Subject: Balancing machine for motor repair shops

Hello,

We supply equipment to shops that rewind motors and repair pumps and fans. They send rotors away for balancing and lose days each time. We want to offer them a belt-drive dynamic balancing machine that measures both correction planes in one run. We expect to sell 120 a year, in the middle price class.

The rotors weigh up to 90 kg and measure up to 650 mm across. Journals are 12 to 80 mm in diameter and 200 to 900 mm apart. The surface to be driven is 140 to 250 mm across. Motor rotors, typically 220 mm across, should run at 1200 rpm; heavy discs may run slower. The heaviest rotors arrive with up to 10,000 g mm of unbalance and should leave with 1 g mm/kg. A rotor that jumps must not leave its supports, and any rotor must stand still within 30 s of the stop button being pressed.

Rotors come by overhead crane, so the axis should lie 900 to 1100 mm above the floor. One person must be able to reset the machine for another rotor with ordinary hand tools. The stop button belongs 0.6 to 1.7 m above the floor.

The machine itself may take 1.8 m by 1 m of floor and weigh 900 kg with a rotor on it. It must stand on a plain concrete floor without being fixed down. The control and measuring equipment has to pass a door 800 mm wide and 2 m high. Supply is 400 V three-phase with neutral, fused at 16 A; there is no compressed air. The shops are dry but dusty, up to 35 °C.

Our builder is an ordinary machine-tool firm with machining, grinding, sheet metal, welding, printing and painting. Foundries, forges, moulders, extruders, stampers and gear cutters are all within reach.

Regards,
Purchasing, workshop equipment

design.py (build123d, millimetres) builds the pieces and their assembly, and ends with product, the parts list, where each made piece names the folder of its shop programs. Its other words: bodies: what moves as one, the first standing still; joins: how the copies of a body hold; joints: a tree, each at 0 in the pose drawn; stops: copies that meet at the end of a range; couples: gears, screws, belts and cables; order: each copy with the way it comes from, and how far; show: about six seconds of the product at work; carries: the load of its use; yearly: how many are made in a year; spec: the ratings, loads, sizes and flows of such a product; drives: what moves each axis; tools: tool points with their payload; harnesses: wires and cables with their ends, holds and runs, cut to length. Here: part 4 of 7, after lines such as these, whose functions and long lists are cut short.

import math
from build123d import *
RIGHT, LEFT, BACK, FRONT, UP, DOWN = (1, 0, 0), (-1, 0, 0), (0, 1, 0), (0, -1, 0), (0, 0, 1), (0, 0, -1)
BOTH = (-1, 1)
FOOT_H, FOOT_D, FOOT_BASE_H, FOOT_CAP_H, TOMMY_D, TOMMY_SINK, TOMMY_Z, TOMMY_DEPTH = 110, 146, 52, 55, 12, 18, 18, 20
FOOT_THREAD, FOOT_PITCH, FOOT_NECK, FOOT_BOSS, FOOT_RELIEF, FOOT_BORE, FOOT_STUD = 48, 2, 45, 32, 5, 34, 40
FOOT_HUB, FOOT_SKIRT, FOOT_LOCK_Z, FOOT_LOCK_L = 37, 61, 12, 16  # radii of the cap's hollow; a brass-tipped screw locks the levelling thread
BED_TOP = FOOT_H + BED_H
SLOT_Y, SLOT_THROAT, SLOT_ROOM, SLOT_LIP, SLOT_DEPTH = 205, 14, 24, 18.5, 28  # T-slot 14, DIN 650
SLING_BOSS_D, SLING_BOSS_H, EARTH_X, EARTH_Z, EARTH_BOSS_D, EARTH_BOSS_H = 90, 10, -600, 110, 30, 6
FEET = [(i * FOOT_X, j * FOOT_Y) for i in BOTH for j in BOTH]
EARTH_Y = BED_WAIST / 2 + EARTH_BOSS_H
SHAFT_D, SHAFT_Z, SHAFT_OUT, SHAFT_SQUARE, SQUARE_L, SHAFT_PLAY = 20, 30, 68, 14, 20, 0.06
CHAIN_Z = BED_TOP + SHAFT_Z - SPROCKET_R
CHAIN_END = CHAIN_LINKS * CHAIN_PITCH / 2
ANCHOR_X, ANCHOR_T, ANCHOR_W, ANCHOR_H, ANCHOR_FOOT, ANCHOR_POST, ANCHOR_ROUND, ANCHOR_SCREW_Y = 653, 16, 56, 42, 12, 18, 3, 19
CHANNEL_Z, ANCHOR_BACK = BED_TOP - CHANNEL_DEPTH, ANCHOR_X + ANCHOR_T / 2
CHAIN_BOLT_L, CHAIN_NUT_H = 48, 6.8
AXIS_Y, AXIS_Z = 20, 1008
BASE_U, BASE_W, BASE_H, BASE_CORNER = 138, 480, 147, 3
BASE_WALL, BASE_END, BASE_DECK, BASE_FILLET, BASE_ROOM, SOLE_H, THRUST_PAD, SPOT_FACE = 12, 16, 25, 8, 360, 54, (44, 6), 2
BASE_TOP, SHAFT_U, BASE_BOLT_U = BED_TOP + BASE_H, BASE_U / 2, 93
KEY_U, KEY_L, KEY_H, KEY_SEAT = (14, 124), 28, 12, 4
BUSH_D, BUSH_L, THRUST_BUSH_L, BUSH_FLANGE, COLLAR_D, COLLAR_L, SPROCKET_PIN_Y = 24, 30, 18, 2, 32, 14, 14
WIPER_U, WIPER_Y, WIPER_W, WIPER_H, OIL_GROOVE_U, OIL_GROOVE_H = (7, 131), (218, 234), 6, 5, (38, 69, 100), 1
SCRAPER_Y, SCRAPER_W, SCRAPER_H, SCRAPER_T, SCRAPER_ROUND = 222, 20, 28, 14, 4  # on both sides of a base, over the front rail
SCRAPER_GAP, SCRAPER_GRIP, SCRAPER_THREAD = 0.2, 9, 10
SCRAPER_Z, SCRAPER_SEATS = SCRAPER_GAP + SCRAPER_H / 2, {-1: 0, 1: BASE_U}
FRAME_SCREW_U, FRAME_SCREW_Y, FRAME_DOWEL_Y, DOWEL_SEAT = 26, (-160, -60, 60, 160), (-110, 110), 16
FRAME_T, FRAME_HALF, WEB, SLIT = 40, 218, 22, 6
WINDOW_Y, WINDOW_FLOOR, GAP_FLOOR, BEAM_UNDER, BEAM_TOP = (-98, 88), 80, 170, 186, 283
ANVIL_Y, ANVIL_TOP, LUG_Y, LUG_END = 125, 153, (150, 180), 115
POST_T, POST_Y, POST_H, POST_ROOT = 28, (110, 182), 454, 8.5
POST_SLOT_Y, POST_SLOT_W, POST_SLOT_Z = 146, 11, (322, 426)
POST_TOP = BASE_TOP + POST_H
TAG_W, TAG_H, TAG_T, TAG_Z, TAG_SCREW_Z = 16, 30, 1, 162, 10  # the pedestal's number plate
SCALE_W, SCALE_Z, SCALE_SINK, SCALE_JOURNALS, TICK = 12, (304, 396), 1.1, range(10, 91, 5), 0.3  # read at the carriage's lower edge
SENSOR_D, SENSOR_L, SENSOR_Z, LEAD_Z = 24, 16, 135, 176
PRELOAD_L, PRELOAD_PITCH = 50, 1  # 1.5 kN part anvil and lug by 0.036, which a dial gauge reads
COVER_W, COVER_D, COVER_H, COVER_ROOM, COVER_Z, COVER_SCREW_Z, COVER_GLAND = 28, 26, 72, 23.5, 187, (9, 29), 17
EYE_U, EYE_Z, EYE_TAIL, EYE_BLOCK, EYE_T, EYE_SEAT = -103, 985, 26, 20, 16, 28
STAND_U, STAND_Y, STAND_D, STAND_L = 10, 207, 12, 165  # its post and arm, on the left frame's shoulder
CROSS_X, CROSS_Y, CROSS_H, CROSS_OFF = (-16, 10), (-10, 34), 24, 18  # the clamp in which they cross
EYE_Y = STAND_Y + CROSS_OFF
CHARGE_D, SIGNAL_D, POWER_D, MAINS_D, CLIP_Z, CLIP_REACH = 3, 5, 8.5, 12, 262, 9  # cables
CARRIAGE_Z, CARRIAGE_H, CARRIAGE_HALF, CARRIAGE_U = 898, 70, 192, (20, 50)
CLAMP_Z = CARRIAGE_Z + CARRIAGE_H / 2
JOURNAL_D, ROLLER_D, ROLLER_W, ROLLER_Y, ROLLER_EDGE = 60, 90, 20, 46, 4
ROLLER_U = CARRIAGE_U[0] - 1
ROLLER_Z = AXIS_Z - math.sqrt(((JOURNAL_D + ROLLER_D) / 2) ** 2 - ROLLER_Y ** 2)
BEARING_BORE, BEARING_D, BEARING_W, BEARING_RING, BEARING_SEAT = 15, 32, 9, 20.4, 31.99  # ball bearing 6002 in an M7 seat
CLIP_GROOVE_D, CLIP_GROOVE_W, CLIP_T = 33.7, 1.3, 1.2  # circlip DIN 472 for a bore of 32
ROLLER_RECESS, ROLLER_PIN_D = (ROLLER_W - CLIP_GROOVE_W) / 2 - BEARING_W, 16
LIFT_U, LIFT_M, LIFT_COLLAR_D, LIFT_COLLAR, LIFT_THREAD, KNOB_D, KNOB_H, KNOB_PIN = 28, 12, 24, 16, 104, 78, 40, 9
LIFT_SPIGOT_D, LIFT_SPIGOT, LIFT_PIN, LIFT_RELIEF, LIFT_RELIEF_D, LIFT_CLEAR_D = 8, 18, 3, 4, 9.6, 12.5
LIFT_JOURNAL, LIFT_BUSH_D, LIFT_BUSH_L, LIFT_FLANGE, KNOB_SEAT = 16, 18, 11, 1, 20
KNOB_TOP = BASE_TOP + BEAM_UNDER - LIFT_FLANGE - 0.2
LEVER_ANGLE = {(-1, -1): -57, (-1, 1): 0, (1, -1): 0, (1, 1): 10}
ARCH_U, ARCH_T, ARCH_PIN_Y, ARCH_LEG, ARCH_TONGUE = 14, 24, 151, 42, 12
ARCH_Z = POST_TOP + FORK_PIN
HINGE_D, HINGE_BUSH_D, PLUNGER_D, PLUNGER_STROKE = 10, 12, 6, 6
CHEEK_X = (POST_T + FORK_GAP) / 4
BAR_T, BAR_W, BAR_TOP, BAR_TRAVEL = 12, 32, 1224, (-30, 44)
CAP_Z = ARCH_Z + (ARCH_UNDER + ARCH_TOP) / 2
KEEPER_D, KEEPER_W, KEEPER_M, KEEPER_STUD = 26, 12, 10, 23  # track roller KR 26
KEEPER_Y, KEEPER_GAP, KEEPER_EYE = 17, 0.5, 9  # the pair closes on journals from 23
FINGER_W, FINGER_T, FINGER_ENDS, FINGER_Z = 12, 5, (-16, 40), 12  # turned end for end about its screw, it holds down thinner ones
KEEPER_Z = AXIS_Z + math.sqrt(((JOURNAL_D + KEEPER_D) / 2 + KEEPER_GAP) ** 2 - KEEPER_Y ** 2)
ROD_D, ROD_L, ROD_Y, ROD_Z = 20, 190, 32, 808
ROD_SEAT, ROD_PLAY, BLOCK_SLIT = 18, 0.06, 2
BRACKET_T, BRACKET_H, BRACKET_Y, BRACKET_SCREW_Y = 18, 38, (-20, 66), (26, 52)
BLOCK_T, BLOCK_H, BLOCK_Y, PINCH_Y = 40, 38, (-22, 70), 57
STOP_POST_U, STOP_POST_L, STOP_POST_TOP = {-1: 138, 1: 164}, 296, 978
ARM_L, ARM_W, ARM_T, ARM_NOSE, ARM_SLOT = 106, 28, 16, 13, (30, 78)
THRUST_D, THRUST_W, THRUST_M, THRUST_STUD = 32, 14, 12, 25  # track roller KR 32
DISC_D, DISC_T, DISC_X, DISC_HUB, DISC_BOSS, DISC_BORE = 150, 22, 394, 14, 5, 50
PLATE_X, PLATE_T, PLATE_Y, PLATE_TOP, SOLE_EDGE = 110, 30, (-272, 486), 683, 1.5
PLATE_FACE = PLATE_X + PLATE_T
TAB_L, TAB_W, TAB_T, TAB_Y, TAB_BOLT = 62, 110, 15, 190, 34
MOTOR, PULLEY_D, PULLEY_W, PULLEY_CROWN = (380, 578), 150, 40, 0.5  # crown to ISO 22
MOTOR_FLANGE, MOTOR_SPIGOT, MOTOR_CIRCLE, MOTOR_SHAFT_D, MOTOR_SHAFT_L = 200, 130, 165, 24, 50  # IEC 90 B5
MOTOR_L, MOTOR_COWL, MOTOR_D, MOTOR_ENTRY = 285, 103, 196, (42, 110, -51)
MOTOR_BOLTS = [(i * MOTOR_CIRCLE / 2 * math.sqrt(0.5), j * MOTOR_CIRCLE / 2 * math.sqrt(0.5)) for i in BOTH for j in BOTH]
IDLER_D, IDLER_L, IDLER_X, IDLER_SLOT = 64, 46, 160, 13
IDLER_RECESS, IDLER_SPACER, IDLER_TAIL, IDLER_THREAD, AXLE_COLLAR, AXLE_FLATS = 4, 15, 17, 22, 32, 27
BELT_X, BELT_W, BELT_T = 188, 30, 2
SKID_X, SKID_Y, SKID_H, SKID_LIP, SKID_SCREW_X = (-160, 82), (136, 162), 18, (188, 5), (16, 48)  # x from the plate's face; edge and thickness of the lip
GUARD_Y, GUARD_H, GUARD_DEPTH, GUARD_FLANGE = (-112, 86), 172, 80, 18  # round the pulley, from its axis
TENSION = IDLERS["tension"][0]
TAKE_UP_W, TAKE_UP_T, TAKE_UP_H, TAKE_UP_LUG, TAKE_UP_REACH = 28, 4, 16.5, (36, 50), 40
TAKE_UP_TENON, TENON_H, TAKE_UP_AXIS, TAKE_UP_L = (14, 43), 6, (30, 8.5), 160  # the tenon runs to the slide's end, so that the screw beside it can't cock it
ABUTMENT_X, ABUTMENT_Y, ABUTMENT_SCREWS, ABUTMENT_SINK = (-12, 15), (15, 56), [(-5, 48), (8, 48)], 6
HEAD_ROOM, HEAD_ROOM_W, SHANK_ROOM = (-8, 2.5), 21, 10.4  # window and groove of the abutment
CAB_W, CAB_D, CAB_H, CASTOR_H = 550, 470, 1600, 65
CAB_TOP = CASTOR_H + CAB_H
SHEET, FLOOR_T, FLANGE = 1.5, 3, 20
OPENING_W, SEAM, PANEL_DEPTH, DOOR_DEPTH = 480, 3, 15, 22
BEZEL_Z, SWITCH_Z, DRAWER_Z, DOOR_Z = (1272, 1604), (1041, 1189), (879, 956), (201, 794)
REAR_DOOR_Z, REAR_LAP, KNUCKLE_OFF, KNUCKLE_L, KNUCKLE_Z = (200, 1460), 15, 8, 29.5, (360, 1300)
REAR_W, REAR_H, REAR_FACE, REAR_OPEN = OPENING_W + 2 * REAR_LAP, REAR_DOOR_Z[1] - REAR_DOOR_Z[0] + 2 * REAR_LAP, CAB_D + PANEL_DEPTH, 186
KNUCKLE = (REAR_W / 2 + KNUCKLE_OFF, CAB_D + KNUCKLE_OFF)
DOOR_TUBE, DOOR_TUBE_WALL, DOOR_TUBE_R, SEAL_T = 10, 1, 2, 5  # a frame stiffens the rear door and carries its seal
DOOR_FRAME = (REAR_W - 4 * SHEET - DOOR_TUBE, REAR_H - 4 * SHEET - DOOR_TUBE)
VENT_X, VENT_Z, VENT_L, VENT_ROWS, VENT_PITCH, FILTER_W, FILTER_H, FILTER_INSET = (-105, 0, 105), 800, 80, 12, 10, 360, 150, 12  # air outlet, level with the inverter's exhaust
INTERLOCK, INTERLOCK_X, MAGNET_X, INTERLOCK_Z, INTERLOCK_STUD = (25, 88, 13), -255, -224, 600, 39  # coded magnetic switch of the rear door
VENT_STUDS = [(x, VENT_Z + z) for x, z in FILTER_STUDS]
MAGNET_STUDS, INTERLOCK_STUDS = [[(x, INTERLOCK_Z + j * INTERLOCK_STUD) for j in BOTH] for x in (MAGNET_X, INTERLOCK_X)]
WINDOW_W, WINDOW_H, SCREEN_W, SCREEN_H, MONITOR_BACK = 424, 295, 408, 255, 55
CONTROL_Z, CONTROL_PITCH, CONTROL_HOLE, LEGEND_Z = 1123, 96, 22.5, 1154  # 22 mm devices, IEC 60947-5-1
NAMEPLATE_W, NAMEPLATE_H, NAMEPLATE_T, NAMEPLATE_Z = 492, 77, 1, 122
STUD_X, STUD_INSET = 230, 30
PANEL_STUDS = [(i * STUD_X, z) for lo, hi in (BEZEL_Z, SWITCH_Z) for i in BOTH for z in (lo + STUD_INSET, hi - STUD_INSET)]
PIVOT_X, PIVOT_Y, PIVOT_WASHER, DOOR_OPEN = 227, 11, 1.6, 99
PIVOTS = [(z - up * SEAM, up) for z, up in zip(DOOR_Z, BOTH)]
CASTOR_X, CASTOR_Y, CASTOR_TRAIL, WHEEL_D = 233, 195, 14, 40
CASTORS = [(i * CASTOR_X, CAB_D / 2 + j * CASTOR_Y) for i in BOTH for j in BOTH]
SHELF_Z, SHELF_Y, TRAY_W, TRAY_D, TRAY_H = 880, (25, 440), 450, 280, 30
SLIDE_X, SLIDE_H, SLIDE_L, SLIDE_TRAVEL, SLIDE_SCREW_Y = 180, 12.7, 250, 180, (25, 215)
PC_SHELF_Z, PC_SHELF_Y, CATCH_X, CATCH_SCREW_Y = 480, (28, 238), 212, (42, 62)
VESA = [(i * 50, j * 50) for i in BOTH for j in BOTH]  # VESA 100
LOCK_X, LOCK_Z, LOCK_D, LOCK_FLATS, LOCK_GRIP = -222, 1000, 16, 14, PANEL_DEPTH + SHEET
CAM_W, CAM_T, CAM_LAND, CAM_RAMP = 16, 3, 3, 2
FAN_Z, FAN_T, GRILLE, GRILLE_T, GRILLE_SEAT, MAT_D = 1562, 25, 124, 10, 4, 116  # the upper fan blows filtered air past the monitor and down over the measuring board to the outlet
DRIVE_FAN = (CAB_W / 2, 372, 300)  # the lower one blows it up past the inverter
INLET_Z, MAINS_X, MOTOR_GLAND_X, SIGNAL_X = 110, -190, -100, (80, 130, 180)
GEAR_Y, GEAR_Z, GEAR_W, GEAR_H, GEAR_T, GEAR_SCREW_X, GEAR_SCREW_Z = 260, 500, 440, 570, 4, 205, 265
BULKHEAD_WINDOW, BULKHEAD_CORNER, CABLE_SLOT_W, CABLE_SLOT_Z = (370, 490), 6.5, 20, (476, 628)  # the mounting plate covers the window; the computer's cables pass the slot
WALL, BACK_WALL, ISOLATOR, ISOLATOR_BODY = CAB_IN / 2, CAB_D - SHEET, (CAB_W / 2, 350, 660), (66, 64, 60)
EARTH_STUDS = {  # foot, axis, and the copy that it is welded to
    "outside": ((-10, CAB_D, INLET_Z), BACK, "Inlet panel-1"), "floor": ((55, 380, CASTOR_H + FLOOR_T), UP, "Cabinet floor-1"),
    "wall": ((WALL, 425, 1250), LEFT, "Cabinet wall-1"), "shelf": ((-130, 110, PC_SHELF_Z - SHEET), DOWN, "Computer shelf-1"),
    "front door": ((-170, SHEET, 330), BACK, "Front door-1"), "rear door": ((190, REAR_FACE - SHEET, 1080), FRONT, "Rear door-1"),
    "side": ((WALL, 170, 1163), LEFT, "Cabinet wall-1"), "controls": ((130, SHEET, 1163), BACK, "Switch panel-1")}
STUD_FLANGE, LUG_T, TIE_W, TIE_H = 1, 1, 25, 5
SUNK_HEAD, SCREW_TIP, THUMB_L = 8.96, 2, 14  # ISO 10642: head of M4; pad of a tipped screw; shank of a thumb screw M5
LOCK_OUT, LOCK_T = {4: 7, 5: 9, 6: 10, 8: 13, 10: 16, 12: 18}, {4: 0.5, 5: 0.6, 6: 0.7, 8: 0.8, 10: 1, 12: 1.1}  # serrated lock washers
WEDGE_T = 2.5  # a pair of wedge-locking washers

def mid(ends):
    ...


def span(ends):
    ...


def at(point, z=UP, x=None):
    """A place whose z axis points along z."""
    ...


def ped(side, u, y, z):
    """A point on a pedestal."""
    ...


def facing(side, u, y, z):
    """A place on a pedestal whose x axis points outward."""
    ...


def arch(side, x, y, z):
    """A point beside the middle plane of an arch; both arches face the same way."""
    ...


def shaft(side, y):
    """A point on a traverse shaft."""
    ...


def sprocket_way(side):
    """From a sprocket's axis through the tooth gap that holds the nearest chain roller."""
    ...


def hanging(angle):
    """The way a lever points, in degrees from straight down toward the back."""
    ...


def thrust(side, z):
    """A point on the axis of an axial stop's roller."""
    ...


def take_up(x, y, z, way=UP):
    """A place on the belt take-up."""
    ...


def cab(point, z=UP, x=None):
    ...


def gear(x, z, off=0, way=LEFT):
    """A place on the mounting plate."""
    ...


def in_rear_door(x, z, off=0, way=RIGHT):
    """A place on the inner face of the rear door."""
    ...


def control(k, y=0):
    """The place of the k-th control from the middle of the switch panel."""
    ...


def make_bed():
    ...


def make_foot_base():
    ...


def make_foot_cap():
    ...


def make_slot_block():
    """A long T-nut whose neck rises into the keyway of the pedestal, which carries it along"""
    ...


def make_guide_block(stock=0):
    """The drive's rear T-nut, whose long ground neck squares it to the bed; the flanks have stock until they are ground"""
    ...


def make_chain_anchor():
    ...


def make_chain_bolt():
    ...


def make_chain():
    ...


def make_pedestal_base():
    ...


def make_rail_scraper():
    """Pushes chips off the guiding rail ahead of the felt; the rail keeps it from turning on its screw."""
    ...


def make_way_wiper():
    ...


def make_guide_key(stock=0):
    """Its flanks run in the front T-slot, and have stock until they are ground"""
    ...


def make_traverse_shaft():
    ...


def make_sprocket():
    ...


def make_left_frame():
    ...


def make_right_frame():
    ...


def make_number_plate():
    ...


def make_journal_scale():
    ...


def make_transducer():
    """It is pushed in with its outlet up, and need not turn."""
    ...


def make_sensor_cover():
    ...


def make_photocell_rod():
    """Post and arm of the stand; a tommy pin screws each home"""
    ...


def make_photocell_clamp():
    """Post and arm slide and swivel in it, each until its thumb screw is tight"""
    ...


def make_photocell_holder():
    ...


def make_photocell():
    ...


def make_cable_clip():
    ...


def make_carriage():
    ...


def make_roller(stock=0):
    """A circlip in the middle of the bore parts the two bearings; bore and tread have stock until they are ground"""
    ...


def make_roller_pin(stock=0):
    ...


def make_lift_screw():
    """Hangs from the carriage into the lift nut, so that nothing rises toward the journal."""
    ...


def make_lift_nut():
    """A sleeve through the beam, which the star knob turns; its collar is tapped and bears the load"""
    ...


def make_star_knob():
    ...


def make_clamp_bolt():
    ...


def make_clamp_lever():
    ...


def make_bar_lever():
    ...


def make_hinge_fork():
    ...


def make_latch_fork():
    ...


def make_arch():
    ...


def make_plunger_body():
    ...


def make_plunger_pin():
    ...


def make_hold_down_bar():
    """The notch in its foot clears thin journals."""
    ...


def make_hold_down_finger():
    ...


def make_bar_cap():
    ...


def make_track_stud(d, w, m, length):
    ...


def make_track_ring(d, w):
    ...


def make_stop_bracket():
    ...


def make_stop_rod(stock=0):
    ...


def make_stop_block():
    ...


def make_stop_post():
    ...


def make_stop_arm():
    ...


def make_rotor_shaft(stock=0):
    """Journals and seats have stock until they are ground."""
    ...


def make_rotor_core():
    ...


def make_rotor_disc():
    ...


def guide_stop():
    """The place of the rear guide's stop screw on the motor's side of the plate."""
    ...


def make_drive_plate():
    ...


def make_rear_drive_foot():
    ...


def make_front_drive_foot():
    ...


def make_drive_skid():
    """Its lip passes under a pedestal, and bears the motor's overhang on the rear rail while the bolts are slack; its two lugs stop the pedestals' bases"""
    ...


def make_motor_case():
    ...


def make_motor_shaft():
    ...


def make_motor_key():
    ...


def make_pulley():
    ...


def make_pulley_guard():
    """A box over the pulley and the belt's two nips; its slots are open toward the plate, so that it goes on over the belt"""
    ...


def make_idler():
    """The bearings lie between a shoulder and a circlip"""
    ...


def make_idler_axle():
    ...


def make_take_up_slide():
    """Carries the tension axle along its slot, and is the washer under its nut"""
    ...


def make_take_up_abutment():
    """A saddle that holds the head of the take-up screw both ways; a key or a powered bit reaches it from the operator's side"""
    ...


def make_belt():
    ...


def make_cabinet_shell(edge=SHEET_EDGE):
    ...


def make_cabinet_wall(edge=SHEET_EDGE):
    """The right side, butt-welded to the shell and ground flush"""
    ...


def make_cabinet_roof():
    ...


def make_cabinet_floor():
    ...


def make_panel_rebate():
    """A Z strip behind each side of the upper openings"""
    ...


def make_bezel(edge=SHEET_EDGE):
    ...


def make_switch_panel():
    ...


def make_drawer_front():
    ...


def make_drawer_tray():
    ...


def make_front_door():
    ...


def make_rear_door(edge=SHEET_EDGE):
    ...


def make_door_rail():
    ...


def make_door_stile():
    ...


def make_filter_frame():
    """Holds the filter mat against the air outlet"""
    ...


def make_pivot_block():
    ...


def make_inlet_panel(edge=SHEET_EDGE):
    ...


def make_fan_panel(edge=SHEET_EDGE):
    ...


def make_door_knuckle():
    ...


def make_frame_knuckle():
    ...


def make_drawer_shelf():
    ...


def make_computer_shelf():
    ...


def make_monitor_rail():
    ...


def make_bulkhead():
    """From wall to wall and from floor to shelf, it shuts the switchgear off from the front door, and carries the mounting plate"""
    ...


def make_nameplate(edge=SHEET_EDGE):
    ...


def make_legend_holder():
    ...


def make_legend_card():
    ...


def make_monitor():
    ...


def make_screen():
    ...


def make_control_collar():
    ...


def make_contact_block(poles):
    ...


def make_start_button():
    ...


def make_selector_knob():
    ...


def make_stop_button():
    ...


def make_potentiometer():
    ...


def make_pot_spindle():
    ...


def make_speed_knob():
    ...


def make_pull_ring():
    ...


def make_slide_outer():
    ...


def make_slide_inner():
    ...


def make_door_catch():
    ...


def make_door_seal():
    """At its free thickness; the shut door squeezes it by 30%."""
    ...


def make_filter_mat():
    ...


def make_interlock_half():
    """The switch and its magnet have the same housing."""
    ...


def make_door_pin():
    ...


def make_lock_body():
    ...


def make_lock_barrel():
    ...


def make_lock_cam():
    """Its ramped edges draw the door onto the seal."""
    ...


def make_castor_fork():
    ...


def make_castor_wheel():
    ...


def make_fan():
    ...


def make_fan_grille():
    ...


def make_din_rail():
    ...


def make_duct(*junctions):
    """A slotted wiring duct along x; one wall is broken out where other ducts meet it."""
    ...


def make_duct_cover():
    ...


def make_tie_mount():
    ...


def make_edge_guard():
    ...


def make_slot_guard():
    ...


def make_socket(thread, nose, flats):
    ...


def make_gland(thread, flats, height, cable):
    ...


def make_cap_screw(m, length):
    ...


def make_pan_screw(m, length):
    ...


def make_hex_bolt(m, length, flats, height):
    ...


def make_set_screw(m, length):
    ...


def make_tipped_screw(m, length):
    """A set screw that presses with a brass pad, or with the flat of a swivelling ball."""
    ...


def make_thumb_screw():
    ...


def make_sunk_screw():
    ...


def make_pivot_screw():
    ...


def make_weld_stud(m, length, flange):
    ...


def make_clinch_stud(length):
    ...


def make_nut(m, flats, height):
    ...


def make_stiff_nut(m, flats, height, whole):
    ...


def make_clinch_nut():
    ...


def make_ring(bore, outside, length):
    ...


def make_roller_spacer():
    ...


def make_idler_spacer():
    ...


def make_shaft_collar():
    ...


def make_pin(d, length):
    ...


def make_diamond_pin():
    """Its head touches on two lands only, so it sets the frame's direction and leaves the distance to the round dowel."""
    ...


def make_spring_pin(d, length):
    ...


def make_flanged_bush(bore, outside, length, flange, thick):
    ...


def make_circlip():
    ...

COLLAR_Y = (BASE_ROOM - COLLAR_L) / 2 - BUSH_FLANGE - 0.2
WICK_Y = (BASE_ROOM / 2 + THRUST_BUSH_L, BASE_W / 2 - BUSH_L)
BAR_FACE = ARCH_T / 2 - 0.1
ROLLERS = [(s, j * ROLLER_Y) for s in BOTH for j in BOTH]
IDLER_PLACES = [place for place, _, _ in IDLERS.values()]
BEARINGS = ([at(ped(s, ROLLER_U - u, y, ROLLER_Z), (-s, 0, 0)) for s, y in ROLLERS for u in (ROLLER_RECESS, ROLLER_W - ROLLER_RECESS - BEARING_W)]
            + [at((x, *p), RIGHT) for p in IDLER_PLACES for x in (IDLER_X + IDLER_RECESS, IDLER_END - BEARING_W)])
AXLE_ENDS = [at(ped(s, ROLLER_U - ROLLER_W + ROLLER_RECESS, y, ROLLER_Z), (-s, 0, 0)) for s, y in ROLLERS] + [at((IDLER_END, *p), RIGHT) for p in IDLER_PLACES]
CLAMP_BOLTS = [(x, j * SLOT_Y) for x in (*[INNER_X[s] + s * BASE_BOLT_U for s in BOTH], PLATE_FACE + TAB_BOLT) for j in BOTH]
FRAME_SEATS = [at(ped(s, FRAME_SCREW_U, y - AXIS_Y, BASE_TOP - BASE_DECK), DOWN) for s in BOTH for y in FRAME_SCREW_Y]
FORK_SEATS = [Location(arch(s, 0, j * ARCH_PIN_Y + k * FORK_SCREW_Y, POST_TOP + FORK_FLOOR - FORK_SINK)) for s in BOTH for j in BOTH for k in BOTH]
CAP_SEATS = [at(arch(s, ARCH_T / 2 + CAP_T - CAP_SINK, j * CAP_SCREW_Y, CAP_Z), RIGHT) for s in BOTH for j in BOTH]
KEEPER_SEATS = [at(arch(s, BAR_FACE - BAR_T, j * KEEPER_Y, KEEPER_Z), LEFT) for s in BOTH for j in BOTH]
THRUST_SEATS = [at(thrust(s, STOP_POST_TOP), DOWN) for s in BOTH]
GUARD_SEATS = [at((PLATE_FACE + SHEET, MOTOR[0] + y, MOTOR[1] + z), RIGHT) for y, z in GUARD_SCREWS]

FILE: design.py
SCRAPERS = [at(ped(s, u, -SCRAPER_Y - AXIS_Y, BED_TOP + SCRAPER_Z), (s * i, 0, 0)) for s in BOTH for i, u in SCRAPER_SEATS.items()]
FANS = [cab((0, CAB_D, FAN_Z), BACK), cab(DRIVE_FAN, RIGHT)]
EARTH_SEATS = [cab(foot, axis) * Pos(0, 0, STUD_FLANGE + LUG_T) for foot, axis, _ in EARTH_STUDS.values()]
ON_ROTOR, ON_MOTOR = at((0, AXIS_Y, AXIS_Z), RIGHT), at((PLATE_X, *MOTOR), RIGHT)

if __name__ == "__main__":
    foot_base, foot_cap, anchor, chain_bolt, slot_block = make_foot_base(), make_foot_cap(), make_chain_anchor(), make_chain_bolt(), make_slot_block()
    base, guide_key, traverse_shaft, sprocket, collar = make_pedestal_base(), make_guide_key(), make_traverse_shaft(), make_sprocket(), make_shaft_collar()
    transducer, sensor_cover, small_gland, large_gland = make_transducer(), make_sensor_cover(), make_gland(12, 15, 22, CHARGE_D), make_gland(20, 24, 28, POWER_D)
    carriage, roller, roller_pin, lift_screw, lift_nut, star_knob = make_carriage(), make_roller(), make_roller_pin(), make_lift_screw(), make_lift_nut(), make_star_knob()
    clamp_bolt, clamp_lever, bar_lever = make_clamp_bolt(), make_clamp_lever(), make_bar_lever()
    hinge_fork, latch_fork, bow, bar, bar_cap = make_hinge_fork(), make_latch_fork(), make_arch(), make_hold_down_bar(), make_bar_cap()
    keeper_stud, keeper_ring = make_track_stud(KEEPER_D, KEEPER_W, KEEPER_M, KEEPER_STUD), make_track_ring(KEEPER_D, KEEPER_W)
    thrust_stud, thrust_ring = make_track_stud(THRUST_D, THRUST_W, THRUST_M, THRUST_STUD), make_track_ring(THRUST_D, THRUST_W)
    stop_bracket, stop_rod, stop_block, stop_post, stop_arm = make_stop_bracket(), make_stop_rod(), make_stop_block(), make_stop_post(), make_stop_arm()
    idler, idler_axle, idler_spacer, roller_spacer = make_idler(), make_idler_axle(), make_idler_spacer(), make_roller_spacer()
    inner_ring, outer_ring = make_ring(BEARING_BORE, BEARING_RING, BEARING_W), make_ring(BEARING_RING + 0.04, BEARING_D, BEARING_W)
    rebate, pivot_block, pivot_screw, weld_stud = make_panel_rebate(), make_pivot_block(), make_pivot_screw(), make_weld_stud(4, 20, 5.5)
    castor_fork, castor_wheel, slide_outer, slide_inner = make_castor_fork(), make_castor_wheel(), make_slide_outer(), make_slide_inner()
    control_collar, contact_block, selector_knob, knuckle = make_control_collar(), make_contact_block(2), make_selector_knob(), make_door_knuckle()
    legend_holder, legend_card, din_rail, clinch_nut, signal_socket = make_legend_holder(), make_legend_card(), make_din_rail(), make_clinch_nut(), make_socket(16, 12, 19)
    duct, duct_cover, tie_mount, edge_guard, fan, fan_grille = make_duct(), make_duct_cover(), make_tie_mount(), make_edge_guard(), make_fan(), make_fan_grille()
    earth_stud, panel_sleeve = make_weld_stud(6, 12, 14), make_ring(4.3, 8, PANEL_DEPTH - SHEET - STUD_FLANGE)
    cap = {size: make_cap_screw(*size) for size in ((4, 16), (4, 30), (5, 10), (5, 16), (5, 20), (6, 12), (6, 16), (8, 20), (8, 25), (8, 30), (8, 35), (10, 35), (10, 45), (12, 40), (12, 170))}
    pan_head = {size: make_pan_screw(*size) for size in ((3, 6), (4, 5), (4, 6), (4, 8), (4, 10), (4, 16), (4, 40))}
    nut = {m: make_nut(m, flats, height) for m, flats, height in ((4, 7, 3.2), (6, 10, 5.2), (8, 13, CHAIN_NUT_H), (10, 16, 8.4), (12, 18, 10.8))}
    thin_nut = {m: make_nut(m, flats, height) for m, flats, height in ((8, 13, 4), (10, 16, 5), (12, 18, 6), (16, 19, 4), (20, 24, 5))}
    washer = {m: make_ring(*size) for m, size in {6: (6.4, 18, 1.6), 8: (8.4, 16, 1.6), 10: (10.5, 20, 2), 12: (13, 24, 2.5)}.items()}
    lock_washer = {m: make_ring(m + 0.4, LOCK_OUT[m], LOCK_T[m]) for m in LOCK_T}
    number_plate, journal_scale, door_rail, door_stile, interlock_half = make_number_plate(), make_journal_scale(), make_door_rail(), make_door_stile(), make_interlock_half()
    bush, thrust_bush, wick = make_ring(SHAFT_D, BUSH_D, BUSH_L), make_flanged_bush(SHAFT_D, BUSH_D, THRUST_BUSH_L, 28, BUSH_FLANGE), make_ring(SHAFT_D, BUSH_D, span(WICK_Y))
    wiper, circlip, motor_bolt, lift_bush = make_way_wiper(), make_circlip(), make_hex_bolt(10, 25, 16, 6.4), make_flanged_bush(LIFT_JOURNAL, LIFT_BUSH_D, LIFT_BUSH_L, LIFT_COLLAR_D, LIFT_FLANGE)
    assembly = Compound(children=[
        Location((0, 0, FOOT_H)) * make_bed(),  # Bed-1
        *[Location((x, y, 0), (0, 0, 45)) * foot_base for x, y in FEET],  # Foot base
        *[Location((x, y, FOOT_H - FOOT_CAP_H)) * foot_cap for x, y in FEET],  # Foot cap
        *[Location((x, y, FOOT_H + FOOT_STUD / 2)) * make_set_screw(16, FOOT_STUD) for x, y in FEET],  # Foot stud
        *[at((x - FOOT_THREAD / 2 - FOOT_LOCK_L, y, FOOT_H - FOOT_CAP_H + FOOT_LOCK_Z), LEFT) * make_tipped_screw(8, FOOT_LOCK_L) for x, y in FEET],  # Foot lock screw
        at((EARTH_X, EARTH_Y + LUG_T, FOOT_H + EARTH_Z), BACK) * make_ring(6.4, 11, 1.6),  # Bed earth washer-1
        at((EARTH_X, EARTH_Y + LUG_T + 1.6, FOOT_H + EARTH_Z), BACK) * make_hex_bolt(6, 12, 10, 4),  # Bed earth screw-1
        *[Location((i * ANCHOR_X, 0, CHANNEL_Z)) * anchor for i in BOTH],  # Chain anchor
        *[Location((i * ANCHOR_X, j * ANCHOR_SCREW_Y, CHANNEL_Z + ANCHOR_FOOT)) * cap[8, 25] for i in BOTH for j in BOTH],  # Anchor screw
        *[at((i * CHAIN_END, 0, CHAIN_Z), (i, 0, 0), UP) * chain_bolt for i in BOTH],  # Chain bolt
        *[at((i * ANCHOR_BACK, 0, CHAIN_Z), (i, 0, 0)) * nut[8] for i in BOTH],  # Chain nut
        *[at((i * (ANCHOR_BACK + CHAIN_NUT_H), 0, CHAIN_Z), (i, 0, 0)) * thin_nut[8] for i in BOTH],  # Chain lock nut
        Location((0, 0, CHAIN_Z)) * make_chain(),  # Chain-1
        *[Location((x, y, BED_TOP - SLOT_LIP)) * slot_block for x, y in CLAMP_BOLTS[:-1]],  # Slot block
        Location((*CLAMP_BOLTS[-1], BED_TOP - SLOT_LIP)) * make_guide_block(),  # Guide block-1

        *[facing(s, 0, -AXIS_Y, BED_TOP) * base for s in BOTH],  # Pedestal base
        *[Location((x, y, BASE_TOP)) * cap[12, 170] for x, y in CLAMP_BOLTS[:4]],  # Pedestal bolt
        *[facing(s, u, -SLOT_Y - AXIS_Y, BED_TOP + KEY_SEAT) * guide_key for s in BOTH for u in KEY_U],  # Guide key
        *[at(ped(s, u, -SLOT_Y - AXIS_Y, BED_TOP + KEY_SEAT - KEY_H / 2), DOWN) * cap[5, 16] for s in BOTH for u in KEY_U],  # Key screw
        *[at(shaft(s, j * BASE_W / 2), (0, -j, 0)) * bush for s in BOTH for j in BOTH],  # Traverse bush
        *[at(shaft(s, j * WICK_Y[0]), (0, j, 0)) * wick for s in BOTH for j in BOTH],  # Oil felt
        *[at(shaft(s, j * BASE_ROOM / 2), (0, -j, 0)) * thrust_bush for s in BOTH for j in BOTH],  # Thrust bush
        *[Location(ped(s, u, j * mid(WIPER_Y) - AXIS_Y, BED_TOP)) * wiper for s in BOTH for u in WIPER_U for j in BOTH],  # Way wiper
        *[place * make_rail_scraper() for place in SCRAPERS],  # Rail scraper
        *[place * Pos(0, 0, SCRAPER_GRIP) * cap[4, 16] for place in SCRAPERS],  # Scraper screw
        *[at(shaft(s, 0), BACK, sprocket_way(s)) * traverse_shaft for s in BOTH],  # Traverse shaft
        *[at(shaft(s, 0), BACK, sprocket_way(s)) * sprocket for s in BOTH],  # Sprocket
        *[at(shaft(s, SPROCKET_PIN_Y), sprocket_way(s), BACK) * Location((0, 0, -20)) * make_spring_pin(6, 40) for s in BOTH],  # Sprocket pin
        *[at(shaft(s, j * COLLAR_Y), BACK, DOWN) * collar for s in BOTH for j in BOTH],  # Shaft collar
        *[at(shaft(s, j * COLLAR_Y), DOWN) * Location((0, 0, COLLAR_D / 2 - 0.025)) * make_set_screw(6, 6) for s in BOTH for j in BOTH],  # Collar screw
        Location(ped(-1, 0, 0, BASE_TOP)) * make_left_frame(),  # Left frame-1
        Location(ped(1, 0, 0, BASE_TOP)) * make_right_frame(),  # Right frame-1
        *[place * lock_washer[10] for place in FRAME_SEATS],  # Frame lock washer
        *[place * Pos(0, 0, LOCK_T[10]) * cap[10, 45] for place in FRAME_SEATS],  # Frame screw
        *[at(ped(s, FRAME_SCREW_U, FRAME_DOWEL_Y[0] - AXIS_Y, BASE_TOP - DOWEL_SEAT)) * make_pin(8, 30) for s in BOTH],  # Frame dowel
        *[facing(s, FRAME_SCREW_U, FRAME_DOWEL_Y[1] - AXIS_Y, BASE_TOP - DOWEL_SEAT) * make_diamond_pin() for s in BOTH],  # Diamond pin
        *[at(ped(s, FRAME_T / 2, -FRAME_HALF, BASE_TOP + TAG_Z), FRONT) * number_plate for s in BOTH],  # Number plate
        *[at(ped(s, FRAME_T / 2, -FRAME_HALF - TAG_T, BASE_TOP + TAG_Z + j * TAG_SCREW_Z), FRONT) * pan_head[3, 6] for s in BOTH for j in BOTH],  # Number screw
        *[at(ped(s, POST_T / 2, SCALE_SINK - POST_Y[1], BASE_TOP + mid(SCALE_Z)), FRONT) * journal_scale for s in BOTH],  # Journal scale
        *[at(ped(s, FRAME_T / 2, ANVIL_Y, BASE_TOP + SENSOR_Z), BACK, UP) * transducer for s in BOTH],  # Force transducer
        *[at(ped(s, FRAME_T / 2, ANVIL_Y + SENSOR_L + PRELOAD_L, BASE_TOP + SENSOR_Z), BACK) * make_tipped_screw(10, PRELOAD_L) for s in BOTH],  # Preload screw
        *[at(ped(s, FRAME_T / 2, LUG_Y[1], BASE_TOP + SENSOR_Z), BACK) * thin_nut[10] for s in BOTH],  # Preload nut
        *[at(ped(s, FRAME_T / 2, FRAME_HALF, BASE_TOP + COVER_Z), BACK, LEFT) * sensor_cover for s in BOTH],  # Sensor cover
        *[at(ped(s, FRAME_T / 2, FRAME_HALF + COVER_D - 5, BASE_TOP + COVER_Z + z), BACK) * cap[4, 30] for s in BOTH for z in COVER_SCREW_Z],  # Cover screw
        *[at(ped(s, FRAME_T / 2, FRAME_HALF + COVER_GLAND, BASE_TOP + COVER_Z - COVER_H / 2), DOWN) * small_gland for s in BOTH],  # Sensor gland
        *[place * make_photocell_rod() for place in (at(ped(-1, STAND_U, STAND_Y, BASE_TOP + BEAM_TOP)), at(ped(-1, EYE_U + EYE_SEAT, EYE_Y, EYE_Z), LEFT))],
        Location(ped(-1, STAND_U, STAND_Y, EYE_Z)) * make_photocell_clamp(),
        *[at(ped(-1, u, y, EYE_Z), way) * Pos(0, 0, (STAND_D - ROD_PLAY) / 2 + THUMB_L) * make_thumb_screw() for u, y, way in ((STAND_U, STAND_Y, LEFT), (STAND_U - mid(CROSS_X), EYE_Y, BACK))],  # Thumb screw
        Location(ped(-1, EYE_U, EYE_Y, EYE_Z)) * make_photocell_holder(),
        at(ped(-1, EYE_U, EYE_Y, EYE_Z), BACK) * make_photocell(),
        *[at(ped(-1, EYE_U, EYE_Y + j * EYE_T / 2, EYE_Z), (0, j, 0)) * thin_nut[12] for j in BOTH],
        at(ped(-1, FRAME_T / 2, FRAME_HALF, BASE_TOP + CLIP_Z), BACK) * make_cable_clip(),  # Cable clip-1
        at(ped(-1, FRAME_T / 2, FRAME_HALF + 2, BASE_TOP + CLIP_Z), BACK) * pan_head[4, 8],  # Clip screw-1

        *[at(ped(s, LIFT_U, 0, BASE_TOP + z), way) * lift_bush for s in BOTH for z, way in ((BEAM_UNDER, DOWN), (BEAM_TOP, UP))],  # Lift bush
        *[facing(s, LIFT_U, 0, BASE_TOP + BEAM_TOP) * lift_nut for s in BOTH],  # Lift nut
        *[facing(s, LIFT_U, 0, KNOB_TOP) * star_knob for s in BOTH],  # Star knob
        *[at(ped(s, LIFT_U - 12, 0, KNOB_TOP - KNOB_PIN), (s, 0, 0)) * make_spring_pin(4, 24) for s in BOTH],  # Knob pin
        *[facing(s, 0, 0, CARRIAGE_Z) * carriage for s in BOTH],  # Roller carriage
        *[facing(s, LIFT_U, 0, CARRIAGE_Z) * lift_screw for s in BOTH],  # Lift screw
        *[at(ped(s, CARRIAGE_U[0], 0, CARRIAGE_Z + LIFT_SPIGOT / 2), (s, 0, 0)) * make_spring_pin(LIFT_PIN, span(CARRIAGE_U)) for s in BOTH],  # Lift pin
        *[at(ped(s, ROLLER_U, y, ROLLER_Z), (-s, 0, 0)) * roller_pin for s, y in ROLLERS],  # Roller pin
        *[at(ped(s, ROLLER_U, y, ROLLER_Z), (-s, 0, 0)) * roller for s, y in ROLLERS],  # Roller
        *[at(ped(s, ROLLER_U - ROLLER_RECESS - BEARING_W, y, ROLLER_Z), (-s, 0, 0)) * roller_spacer for s, y in ROLLERS],  # Roller spacer
        *[at(ped(s, ROLLER_U - (ROLLER_W - CLIP_T) / 2, y, ROLLER_Z), (-s, 0, 0)) * circlip for s, y in ROLLERS],  # Roller circlip
        *[place * inner_ring for place in BEARINGS],  # Bearing inner ring
        *[place * outer_ring for place in BEARINGS],  # Bearing outer ring
        *[place * washer[6] for place in AXLE_ENDS],  # Axle washer
        *[place * Pos(0, 0, 1.6) * lock_washer[6] for place in AXLE_ENDS],  # Axle lock washer
        *[place * Pos(0, 0, 1.6 + LOCK_T[6]) * cap[6, 12] for place in AXLE_ENDS],  # Axle screw
        *[at(ped(s, 0, j * POST_SLOT_Y, CLAMP_Z), (-s, 0, 0), UP) * clamp_bolt for s, j in LEVER_ANGLE],  # Clamp bolt
        *[at(ped(s, CARRIAGE_U[1], j * POST_SLOT_Y, CLAMP_Z), (s, 0, 0)) * washer[10] for s, j in LEVER_ANGLE],  # Clamp washer
        *[at(ped(s, CARRIAGE_U[1] + 2, j * POST_SLOT_Y, CLAMP_Z), (s, 0, 0), hanging(angle)) * clamp_lever for (s, j), angle in LEVER_ANGLE.items()],  # Clamp lever

        *[Location(arch(s, 0, ARCH_PIN_Y, POST_TOP)) * hinge_fork for s in BOTH],  # Hinge fork
        *[Location(arch(s, 0, -ARCH_PIN_Y, POST_TOP)) * latch_fork for s in BOTH],  # Latch fork
        *[place * lock_washer[6] for place in FORK_SEATS],  # Fork lock washer
        *[place * Pos(0, 0, LOCK_T[6]) * cap[6, 16] for place in FORK_SEATS],  # Fork screw
        *[Location(arch(s, 0, 0, ARCH_Z)) * bow for s in BOTH],  # Safety arch
        *[at(arch(s, -ARCH_TONGUE / 2, ARCH_PIN_Y, ARCH_Z), RIGHT) * make_ring(HINGE_D + 0.06, HINGE_BUSH_D, ARCH_TONGUE) for s in BOTH],  # Hinge bush
        *[at(arch(s, -POST_T / 2, ARCH_PIN_Y, ARCH_Z), RIGHT) * make_pin(HINGE_D, POST_T) for s in BOTH],  # Hinge pin
        *[at(arch(s, CHEEK_X, ARCH_PIN_Y + HINGE_D / 2 + 12, ARCH_Z), BACK) * make_set_screw(4, 12) for s in BOTH],  # Hinge screw
        *[at(arch(s, POST_T / 2, -ARCH_PIN_Y, ARCH_Z), RIGHT) * make_plunger_body() for s in BOTH],  # Plunger body
        *[at(arch(s, POST_T / 2, -ARCH_PIN_Y, ARCH_Z), RIGHT) * make_plunger_pin() for s in BOTH],  # Plunger pin
        *[Location(arch(s, BAR_FACE, 0, KEEPER_Z)) * bar for s in BOTH],  # Hold-down bar
        *[Location(arch(s, BAR_FACE - BAR_T, 0, KEEPER_Z + FINGER_Z)) * make_hold_down_finger() for s in BOTH],  # Hold-down finger
        *[at(arch(s, BAR_FACE - BAR_T, 0, KEEPER_Z + FINGER_Z), LEFT) * make_sunk_screw() for s in BOTH],  # Finger screw
        *[Location(arch(s, ARCH_T / 2, 0, CAP_Z)) * bar_cap for s in BOTH],  # Bar cap
        *[place * lock_washer[6] for place in CAP_SEATS],  # Cap lock washer
        *[place * Pos(0, 0, LOCK_T[6]) * cap[6, 16] for place in CAP_SEATS],  # Cap screw
        *[at(arch(s, BAR_FACE + 12, 0, CAP_Z), RIGHT, hanging(15)) * bar_lever for s in BOTH],  # Bar lever
        *[at(arch(s, BAR_FACE, j * KEEPER_Y, KEEPER_Z), RIGHT) * keeper_stud for s in BOTH for j in BOTH],  # Hold-down stud
        *[at(arch(s, BAR_FACE, j * KEEPER_Y, KEEPER_Z), RIGHT) * keeper_ring for s in BOTH for j in BOTH],  # Hold-down roller
        *[place * lock_washer[KEEPER_M] for place in KEEPER_SEATS],  # Hold-down lock washer
        *[place * Pos(0, 0, LOCK_T[KEEPER_M]) * nut[KEEPER_M] for place in KEEPER_SEATS],  # Hold-down nut

        *[at(ped(s, FRAME_T, ROD_Y, ROD_Z), (s, 0, 0)) * stop_bracket for s in BOTH],  # Stop bracket
        *[at(ped(s, FRAME_T + BRACKET_T - 8, ROD_Y + y, ROD_Z), (s, 0, 0)) * cap[8, 25] for s in BOTH for y in BRACKET_SCREW_Y],  # Bracket screw
        *[at(ped(s, FRAME_T, ROD_Y, ROD_Z), (s, 0, 0)) * stop_rod for s in BOTH],  # Stop rod
        *[Location(ped(s, STOP_POST_U[s], 0, ROD_Z)) * stop_block for s in BOTH],  # Stop block
        *[Location(ped(s, STOP_POST_U[s], PINCH_Y, ROD_Z + BLOCK_H / 2)) * cap[8, 35] for s in BOTH],  # Pinch screw
        *[at(ped(s, STOP_POST_U[s], BLOCK_Y[0] + 0.02, ROD_Z), FRONT) * make_set_screw(8, 12) for s in BOTH],  # Post screw
        *[Location(ped(s, STOP_POST_U[s], 0, STOP_POST_TOP)) * stop_post for s in BOTH],  # Stop post
        *[at(thrust(s, STOP_POST_TOP), UP, (s, 0, 0)) * stop_arm for s in BOTH],  # Stop arm
        *[Location(ped(s, STOP_POST_U[s], 0, STOP_POST_TOP + ARM_T)) * washer[10] for s in BOTH],  # Arm washer
        *[Location(ped(s, STOP_POST_U[s], 0, STOP_POST_TOP + ARM_T + 2)) * cap[10, 35] for s in BOTH],  # Arm screw
        *[Location(thrust(s, STOP_POST_TOP + ARM_T)) * thrust_stud for s in BOTH],  # Thrust stud
        *[Location(thrust(s, STOP_POST_TOP + ARM_T)) * thrust_ring for s in BOTH],  # Thrust roller
        *[place * lock_washer[THRUST_M] for place in THRUST_SEATS],  # Thrust lock washer
        *[place * Pos(0, 0, LOCK_T[THRUST_M]) * thin_nut[THRUST_M] for place in THRUST_SEATS],  # Thrust nut

        ON_ROTOR * make_rotor_shaft(),  # Rotor shaft-1
        ON_ROTOR * make_rotor_core(),  # Rotor core-1
        ON_ROTOR * Location((0, 0, DISC_X)) * make_rotor_disc(),  # Rotor disc-1

        Location((PLATE_X, 0, BED_TOP)) * make_drive_plate(),  # Drive plate-1
        Location((PLATE_FACE, -TAB_Y, BED_TOP)) * make_front_drive_foot(),  # Front drive foot-1
        Location((PLATE_FACE, TAB_Y, BED_TOP)) * make_rear_drive_foot(),  # Rear drive foot-1
        Location((PLATE_FACE, 0, BED_TOP)) * make_drive_skid(),  # Drive skid-1

        *[Location((PLATE_FACE + x, mid(SKID_Y), BED_TOP + TAB_T)) * cap[8, 30] for x in SKID_SCREW_X],  # Skid screw
        Location((PLATE_X, 0, BED_TOP)) * at(guide_stop(), LEFT) * cap[5, 10],  # Guide stop screw-1
        *[Location((x, y, BED_TOP + TAB_T)) * cap[12, 40] for x, y in CLAMP_BOLTS[4:]],  # Drive bolt
        ON_MOTOR * make_motor_case(),  # Motor case-1
        ON_MOTOR * make_motor_shaft(),  # Motor shaft-1
        ON_MOTOR * make_motor_key(),  # Motor key-1
        ON_MOTOR * at(MOTOR_ENTRY, RIGHT) * large_gland,  # Motor gland-1
        *[ON_MOTOR * at((a, b, -10), DOWN) * make_ring(10.7, 21, WEDGE_T) for a, b in MOTOR_BOLTS],  # Motor washer
        *[ON_MOTOR * at((a, b, -10 - WEDGE_T), DOWN) * motor_bolt for a, b in MOTOR_BOLTS],  # Motor bolt
        ON_MOTOR * make_pulley(),  # Drive pulley-1
        ON_MOTOR * Location((0, 0, MOTOR_SHAFT_L + 1)) * make_ring(9, 32, 3),  # Pulley washer-1
        ON_MOTOR * Location((0, 0, MOTOR_SHAFT_L + 4)) * lock_washer[8],  # Pulley lock washer-1
        ON_MOTOR * Location((0, 0, MOTOR_SHAFT_L + 4 + LOCK_T[8])) * cap[8, 20],  # Pulley screw-1
        at((PLATE_FACE + GUARD_DEPTH, *MOTOR), RIGHT) * make_pulley_guard(),  # Pulley guard-1
        *[place * lock_washer[5] for place in GUARD_SEATS],  # Guard lock washer
        *[place * Pos(0, 0, LOCK_T[5]) * cap[5, 16] for place in GUARD_SEATS],  # Guard screw
        *[at((IDLER_X, *p), RIGHT) * idler_axle for p in IDLER_PLACES],  # Idler axle
        *[at((IDLER_X, *p), RIGHT) * idler for p in IDLER_PLACES],  # Idler
        *[at((IDLER_X + IDLER_RECESS + BEARING_W, *p), RIGHT) * idler_spacer for p in IDLER_PLACES],  # Idler spacer
        *[at((IDLER_X + IDLER_RECESS - CLIP_GROOVE_W, *p), RIGHT) * circlip for p in IDLER_PLACES],  # Idler circlip
        *[at((PLATE_X, *p), LEFT) * washer[12] for p in IDLER_PLACES[1:]],  # Idler washer
        *[at((PLATE_X - (TAKE_UP_T if p == TENSION else 2.5), *p), LEFT) * nut[12] for p in IDLER_PLACES],  # Idler nut
        take_up(0, 0, 0) * make_take_up_slide(),  # Take-up slide-1
        take_up(0, 0, 0) * make_take_up_abutment(),  # Take-up abutment-1
        *[take_up(x, y, TAKE_UP_H - ABUTMENT_SINK) * cap[5, 20] for x, y in ABUTMENT_SCREWS],  # Abutment screw
        take_up(HEAD_ROOM[1] - 0.1, *TAKE_UP_AXIS, LEFT) * make_cap_screw(10, TAKE_UP_L),  # Take-up screw-1
        at((BELT_X, *MOTOR), RIGHT) * make_belt(),  # Belt-1

        cab((0, 0, CASTOR_H)) * make_cabinet_shell(),  # Cabinet shell-1
        cab((0, 0, CASTOR_H)) * make_cabinet_wall(),  # Cabinet wall-1
        cab((0, CAB_D / 2, CAB_TOP)) * make_cabinet_roof(),  # Cabinet roof-1
        cab((0, CAB_D / 2, CASTOR_H), DOWN) * make_cabinet_floor(),  # Cabinet floor-1
        cab((0, CAB_D, INLET_Z), BACK, LEFT) * make_inlet_panel(),  # Inlet panel-1
        cab((0, CAB_D, FAN_Z), BACK, LEFT) * make_fan_panel(),  # Fan panel-1
        *[cab((i * STUD_X, 0, mid((SWITCH_Z[0], BEZEL_Z[1]))), (0, 0, i), (i, 0, 0)) * rebate for i in BOTH],  # Panel rebate
        cab((0, mid(SHELF_Y), SHELF_Z)) * make_drawer_shelf(),  # Drawer shelf-1
        cab((0, mid(PC_SHELF_Y), PC_SHELF_Z)) * make_computer_shelf(),  # Computer shelf-1
        cab((0, MONITOR_BACK, mid(BEZEL_Z)), FRONT) * make_monitor_rail(),  # Monitor rail-1
        gear(0, 0, -GEAR_T) * make_bulkhead(),  # Bulkhead-1
        cab((CABLE_SLOT_W - WALL, GEAR_Y, mid(CABLE_SLOT_Z))) * make_slot_guard(),  # Slot guard-1
        *[cab((i * GEAR_SCREW_X, GEAR_Y - SHEET, GEAR_Z + j * GEAR_SCREW_Z), FRONT) * clinch_nut for j in BOTH for i in BOTH],  # Clinch nut
        *[cab((-PIVOT_X, PIVOT_Y, z + up * PIVOT_WASHER), (0, 0, up), FRONT) * pivot_block for z, up in PIVOTS],  # Pivot block
        *[cab((-PIVOT_X, PIVOT_Y, z), (0, 0, up)) * washer[8] for z, up in PIVOTS],  # Pivot washer
        *[cab((-PIVOT_X, PIVOT_Y, z + up * PIVOT_WASHER), (0, 0, -up)) * pivot_screw for z, up in PIVOTS],  # Pivot screw
        cab((0, 0, mid(DOOR_Z)), FRONT) * make_front_door(),  # Front door-1
        cab((0, REAR_FACE, mid(REAR_DOOR_Z)), BACK, LEFT) * make_rear_door(),  # Rear door-1
        *[in_rear_door(0, mid(REAR_DOOR_Z) + j * DOOR_FRAME[1] / 2, DOOR_TUBE / 2, (j, 0, 0)) * door_rail for j in BOTH],  # Door rail
        *[in_rear_door(i * DOOR_FRAME[0] / 2, mid(REAR_DOOR_Z), DOOR_TUBE / 2, (0, 0, -i)) * door_stile for i in BOTH],  # Door stile
        in_rear_door(0, mid(REAR_DOOR_Z), DOOR_TUBE) * make_door_seal(),  # Door seal-1
        *[in_rear_door(x, z, -SHEET) * make_clinch_stud(25) for x, z in VENT_STUDS],  # Filter stud
        *[in_rear_door(x, z, -SHEET) * make_clinch_stud(35) for x, z in MAGNET_STUDS],  # Magnet stud
        *[in_rear_door(x, z) * make_ring(4.3, 8, PANEL_DEPTH - SHEET) for x, z in VENT_STUDS + MAGNET_STUDS],  # Door sleeve
        in_rear_door(0, VENT_Z) * make_filter_mat(),  # Filter mat-1
        cab((0, CAB_D, VENT_Z), FRONT) * make_filter_frame(),  # Filter frame-1
        *[cab((x, BACK_WALL, z), FRONT) * nut[4] for x, z in VENT_STUDS],  # Filter nut
        cab((MAGNET_X, CAB_D, INTERLOCK_Z), FRONT) * interlock_half,  # Door magnet-1
        *[cab((x, CAB_D - INTERLOCK[2], z), FRONT) * nut[4] for x, z in MAGNET_STUDS],  # Magnet nut
        cab((INTERLOCK_X, BACK_WALL, INTERLOCK_Z), FRONT) * interlock_half,  # Door interlock-1
        *[cab((x, CAB_D, z), FRONT) * make_clinch_stud(20) for x, z in INTERLOCK_STUDS],  # Interlock stud
        *[cab((x, BACK_WALL - INTERLOCK[2], z), FRONT) * nut[4] for x, z in INTERLOCK_STUDS],  # Interlock nut
        *[cab((*KNUCKLE, z), DOWN, FRONT) * make_frame_knuckle() for z in KNUCKLE_Z],  # Frame knuckle
        *[cab((*KNUCKLE, z), UP, LEFT) * knuckle for z in KNUCKLE_Z],  # Door knuckle
        *[cab((*KNUCKLE, z)) * make_door_pin() for z in KNUCKLE_Z],  # Door pin
        cab((LOCK_X, REAR_FACE, LOCK_Z), BACK, LEFT) * make_lock_body(),  # Lock body-1
        cab((LOCK_X, REAR_FACE, LOCK_Z), BACK, LEFT) * make_lock_barrel(),  # Lock barrel-1
        cab((LOCK_X, REAR_FACE - SHEET, LOCK_Z), FRONT) * thin_nut[16],  # Lock nut-1
        cab((LOCK_X, REAR_FACE - LOCK_GRIP, LOCK_Z), BACK, DOWN) * make_lock_cam(),  # Lock cam-1
        cab((LOCK_X, REAR_FACE - LOCK_GRIP - CAM_T, LOCK_Z), FRONT) * pan_head[4, 8],  # Cam screw-1
        cab((CATCH_X, 0, PC_SHELF_Z)) * make_door_catch(),  # Door catch-1
        *[cab((CATCH_X, y, PC_SHELF_Z - SHEET), DOWN) * pan_head[4, 10] for y in CATCH_SCREW_Y],  # Catch screw
        *[cab((x, y, CASTOR_H)) * castor_fork for x, y in CASTORS],  # Castor fork
        *[cab((x + CASTOR_TRAIL, y, WHEEL_D / 2), BACK) * castor_wheel for x, y in CASTORS],  # Castor wheel
        *[cab((x, y, CASTOR_H + FLOOR_T)) * make_stiff_nut(10, 16, 8.4, 11.4) for x, y in CASTORS],  # Castor nut
        cab((0, 0, NAMEPLATE_Z), FRONT) * make_nameplate(),  # Nameplate-1

        cab((0, 0, mid(BEZEL_Z)), FRONT) * make_bezel(),  # Monitor bezel-1
        cab((0, 0, mid(SWITCH_Z)), FRONT) * make_switch_panel(),  # Switch panel-1
        *[cab((x, SHEET, z), BACK) * weld_stud for x, z in PANEL_STUDS],  # Panel stud
        *[cab((x, SHEET + STUD_FLANGE, z), BACK) * panel_sleeve for x, z in PANEL_STUDS],  # Panel sleeve
        *[cab((x, PANEL_DEPTH + SHEET, z), BACK) * nut[4] for x, z in PANEL_STUDS],  # Panel nut
        cab((0, 0, mid(BEZEL_Z)), FRONT) * make_monitor(),  # Monitor-1
        cab((0, 0, mid(BEZEL_Z)), FRONT) * make_screen(),  # Monitor screen-1
        *[cab((x, MONITOR_BACK + SHEET, mid(BEZEL_Z) + z), BACK) * pan_head[4, 8] for x, z in VESA],  # Monitor screw
        control(-2) * control_collar,  # Start collar-1
        control(-2) * make_start_button(),  # Start button-1
        *[control(k) * control_collar for k in BOTH],  # Selector collar
        *[control(k) * selector_knob for k in BOTH],  # Selector knob
        control(2) * control_collar,  # Emergency stop collar-1
        control(2) * make_stop_button(),  # Emergency stop button-1
        *[control(k, SHEET) * contact_block for k in (-2, 1)],  # Contact block
        control(-1, SHEET) * make_contact_block(4),  # Run contact block-1
        control(2, SHEET) * make_contact_block(4),  # Stop contact block-1
        control(0) * make_potentiometer(),  # Potentiometer-1
        control(0) * make_pot_spindle(),  # Potentiometer spindle-1
        control(0) * make_nut(10, 13, 2),  # Potentiometer nut-1
        control(0) * make_speed_knob(),  # Speed knob-1
        *[cab((k * CONTROL_PITCH, 0, LEGEND_Z), FRONT) * legend_holder for k in range(-2, 3)],  # Legend holder
        *[cab((k * CONTROL_PITCH, 0, LEGEND_Z), FRONT) * legend_card for k in range(-2, 3)],  # Legend card

        cab((0, 0, mid(DRAWER_Z)), FRONT) * make_drawer_front(),  # Drawer front-1
        cab((0, SHEET + TRAY_D / 2, SHELF_Z + SLIDE_H), DOWN) * make_drawer_tray(),  # Drawer tray-1
        cab((0, 0, mid(DRAWER_Z)), FRONT) * make_pull_ring(),  # Pull ring-1
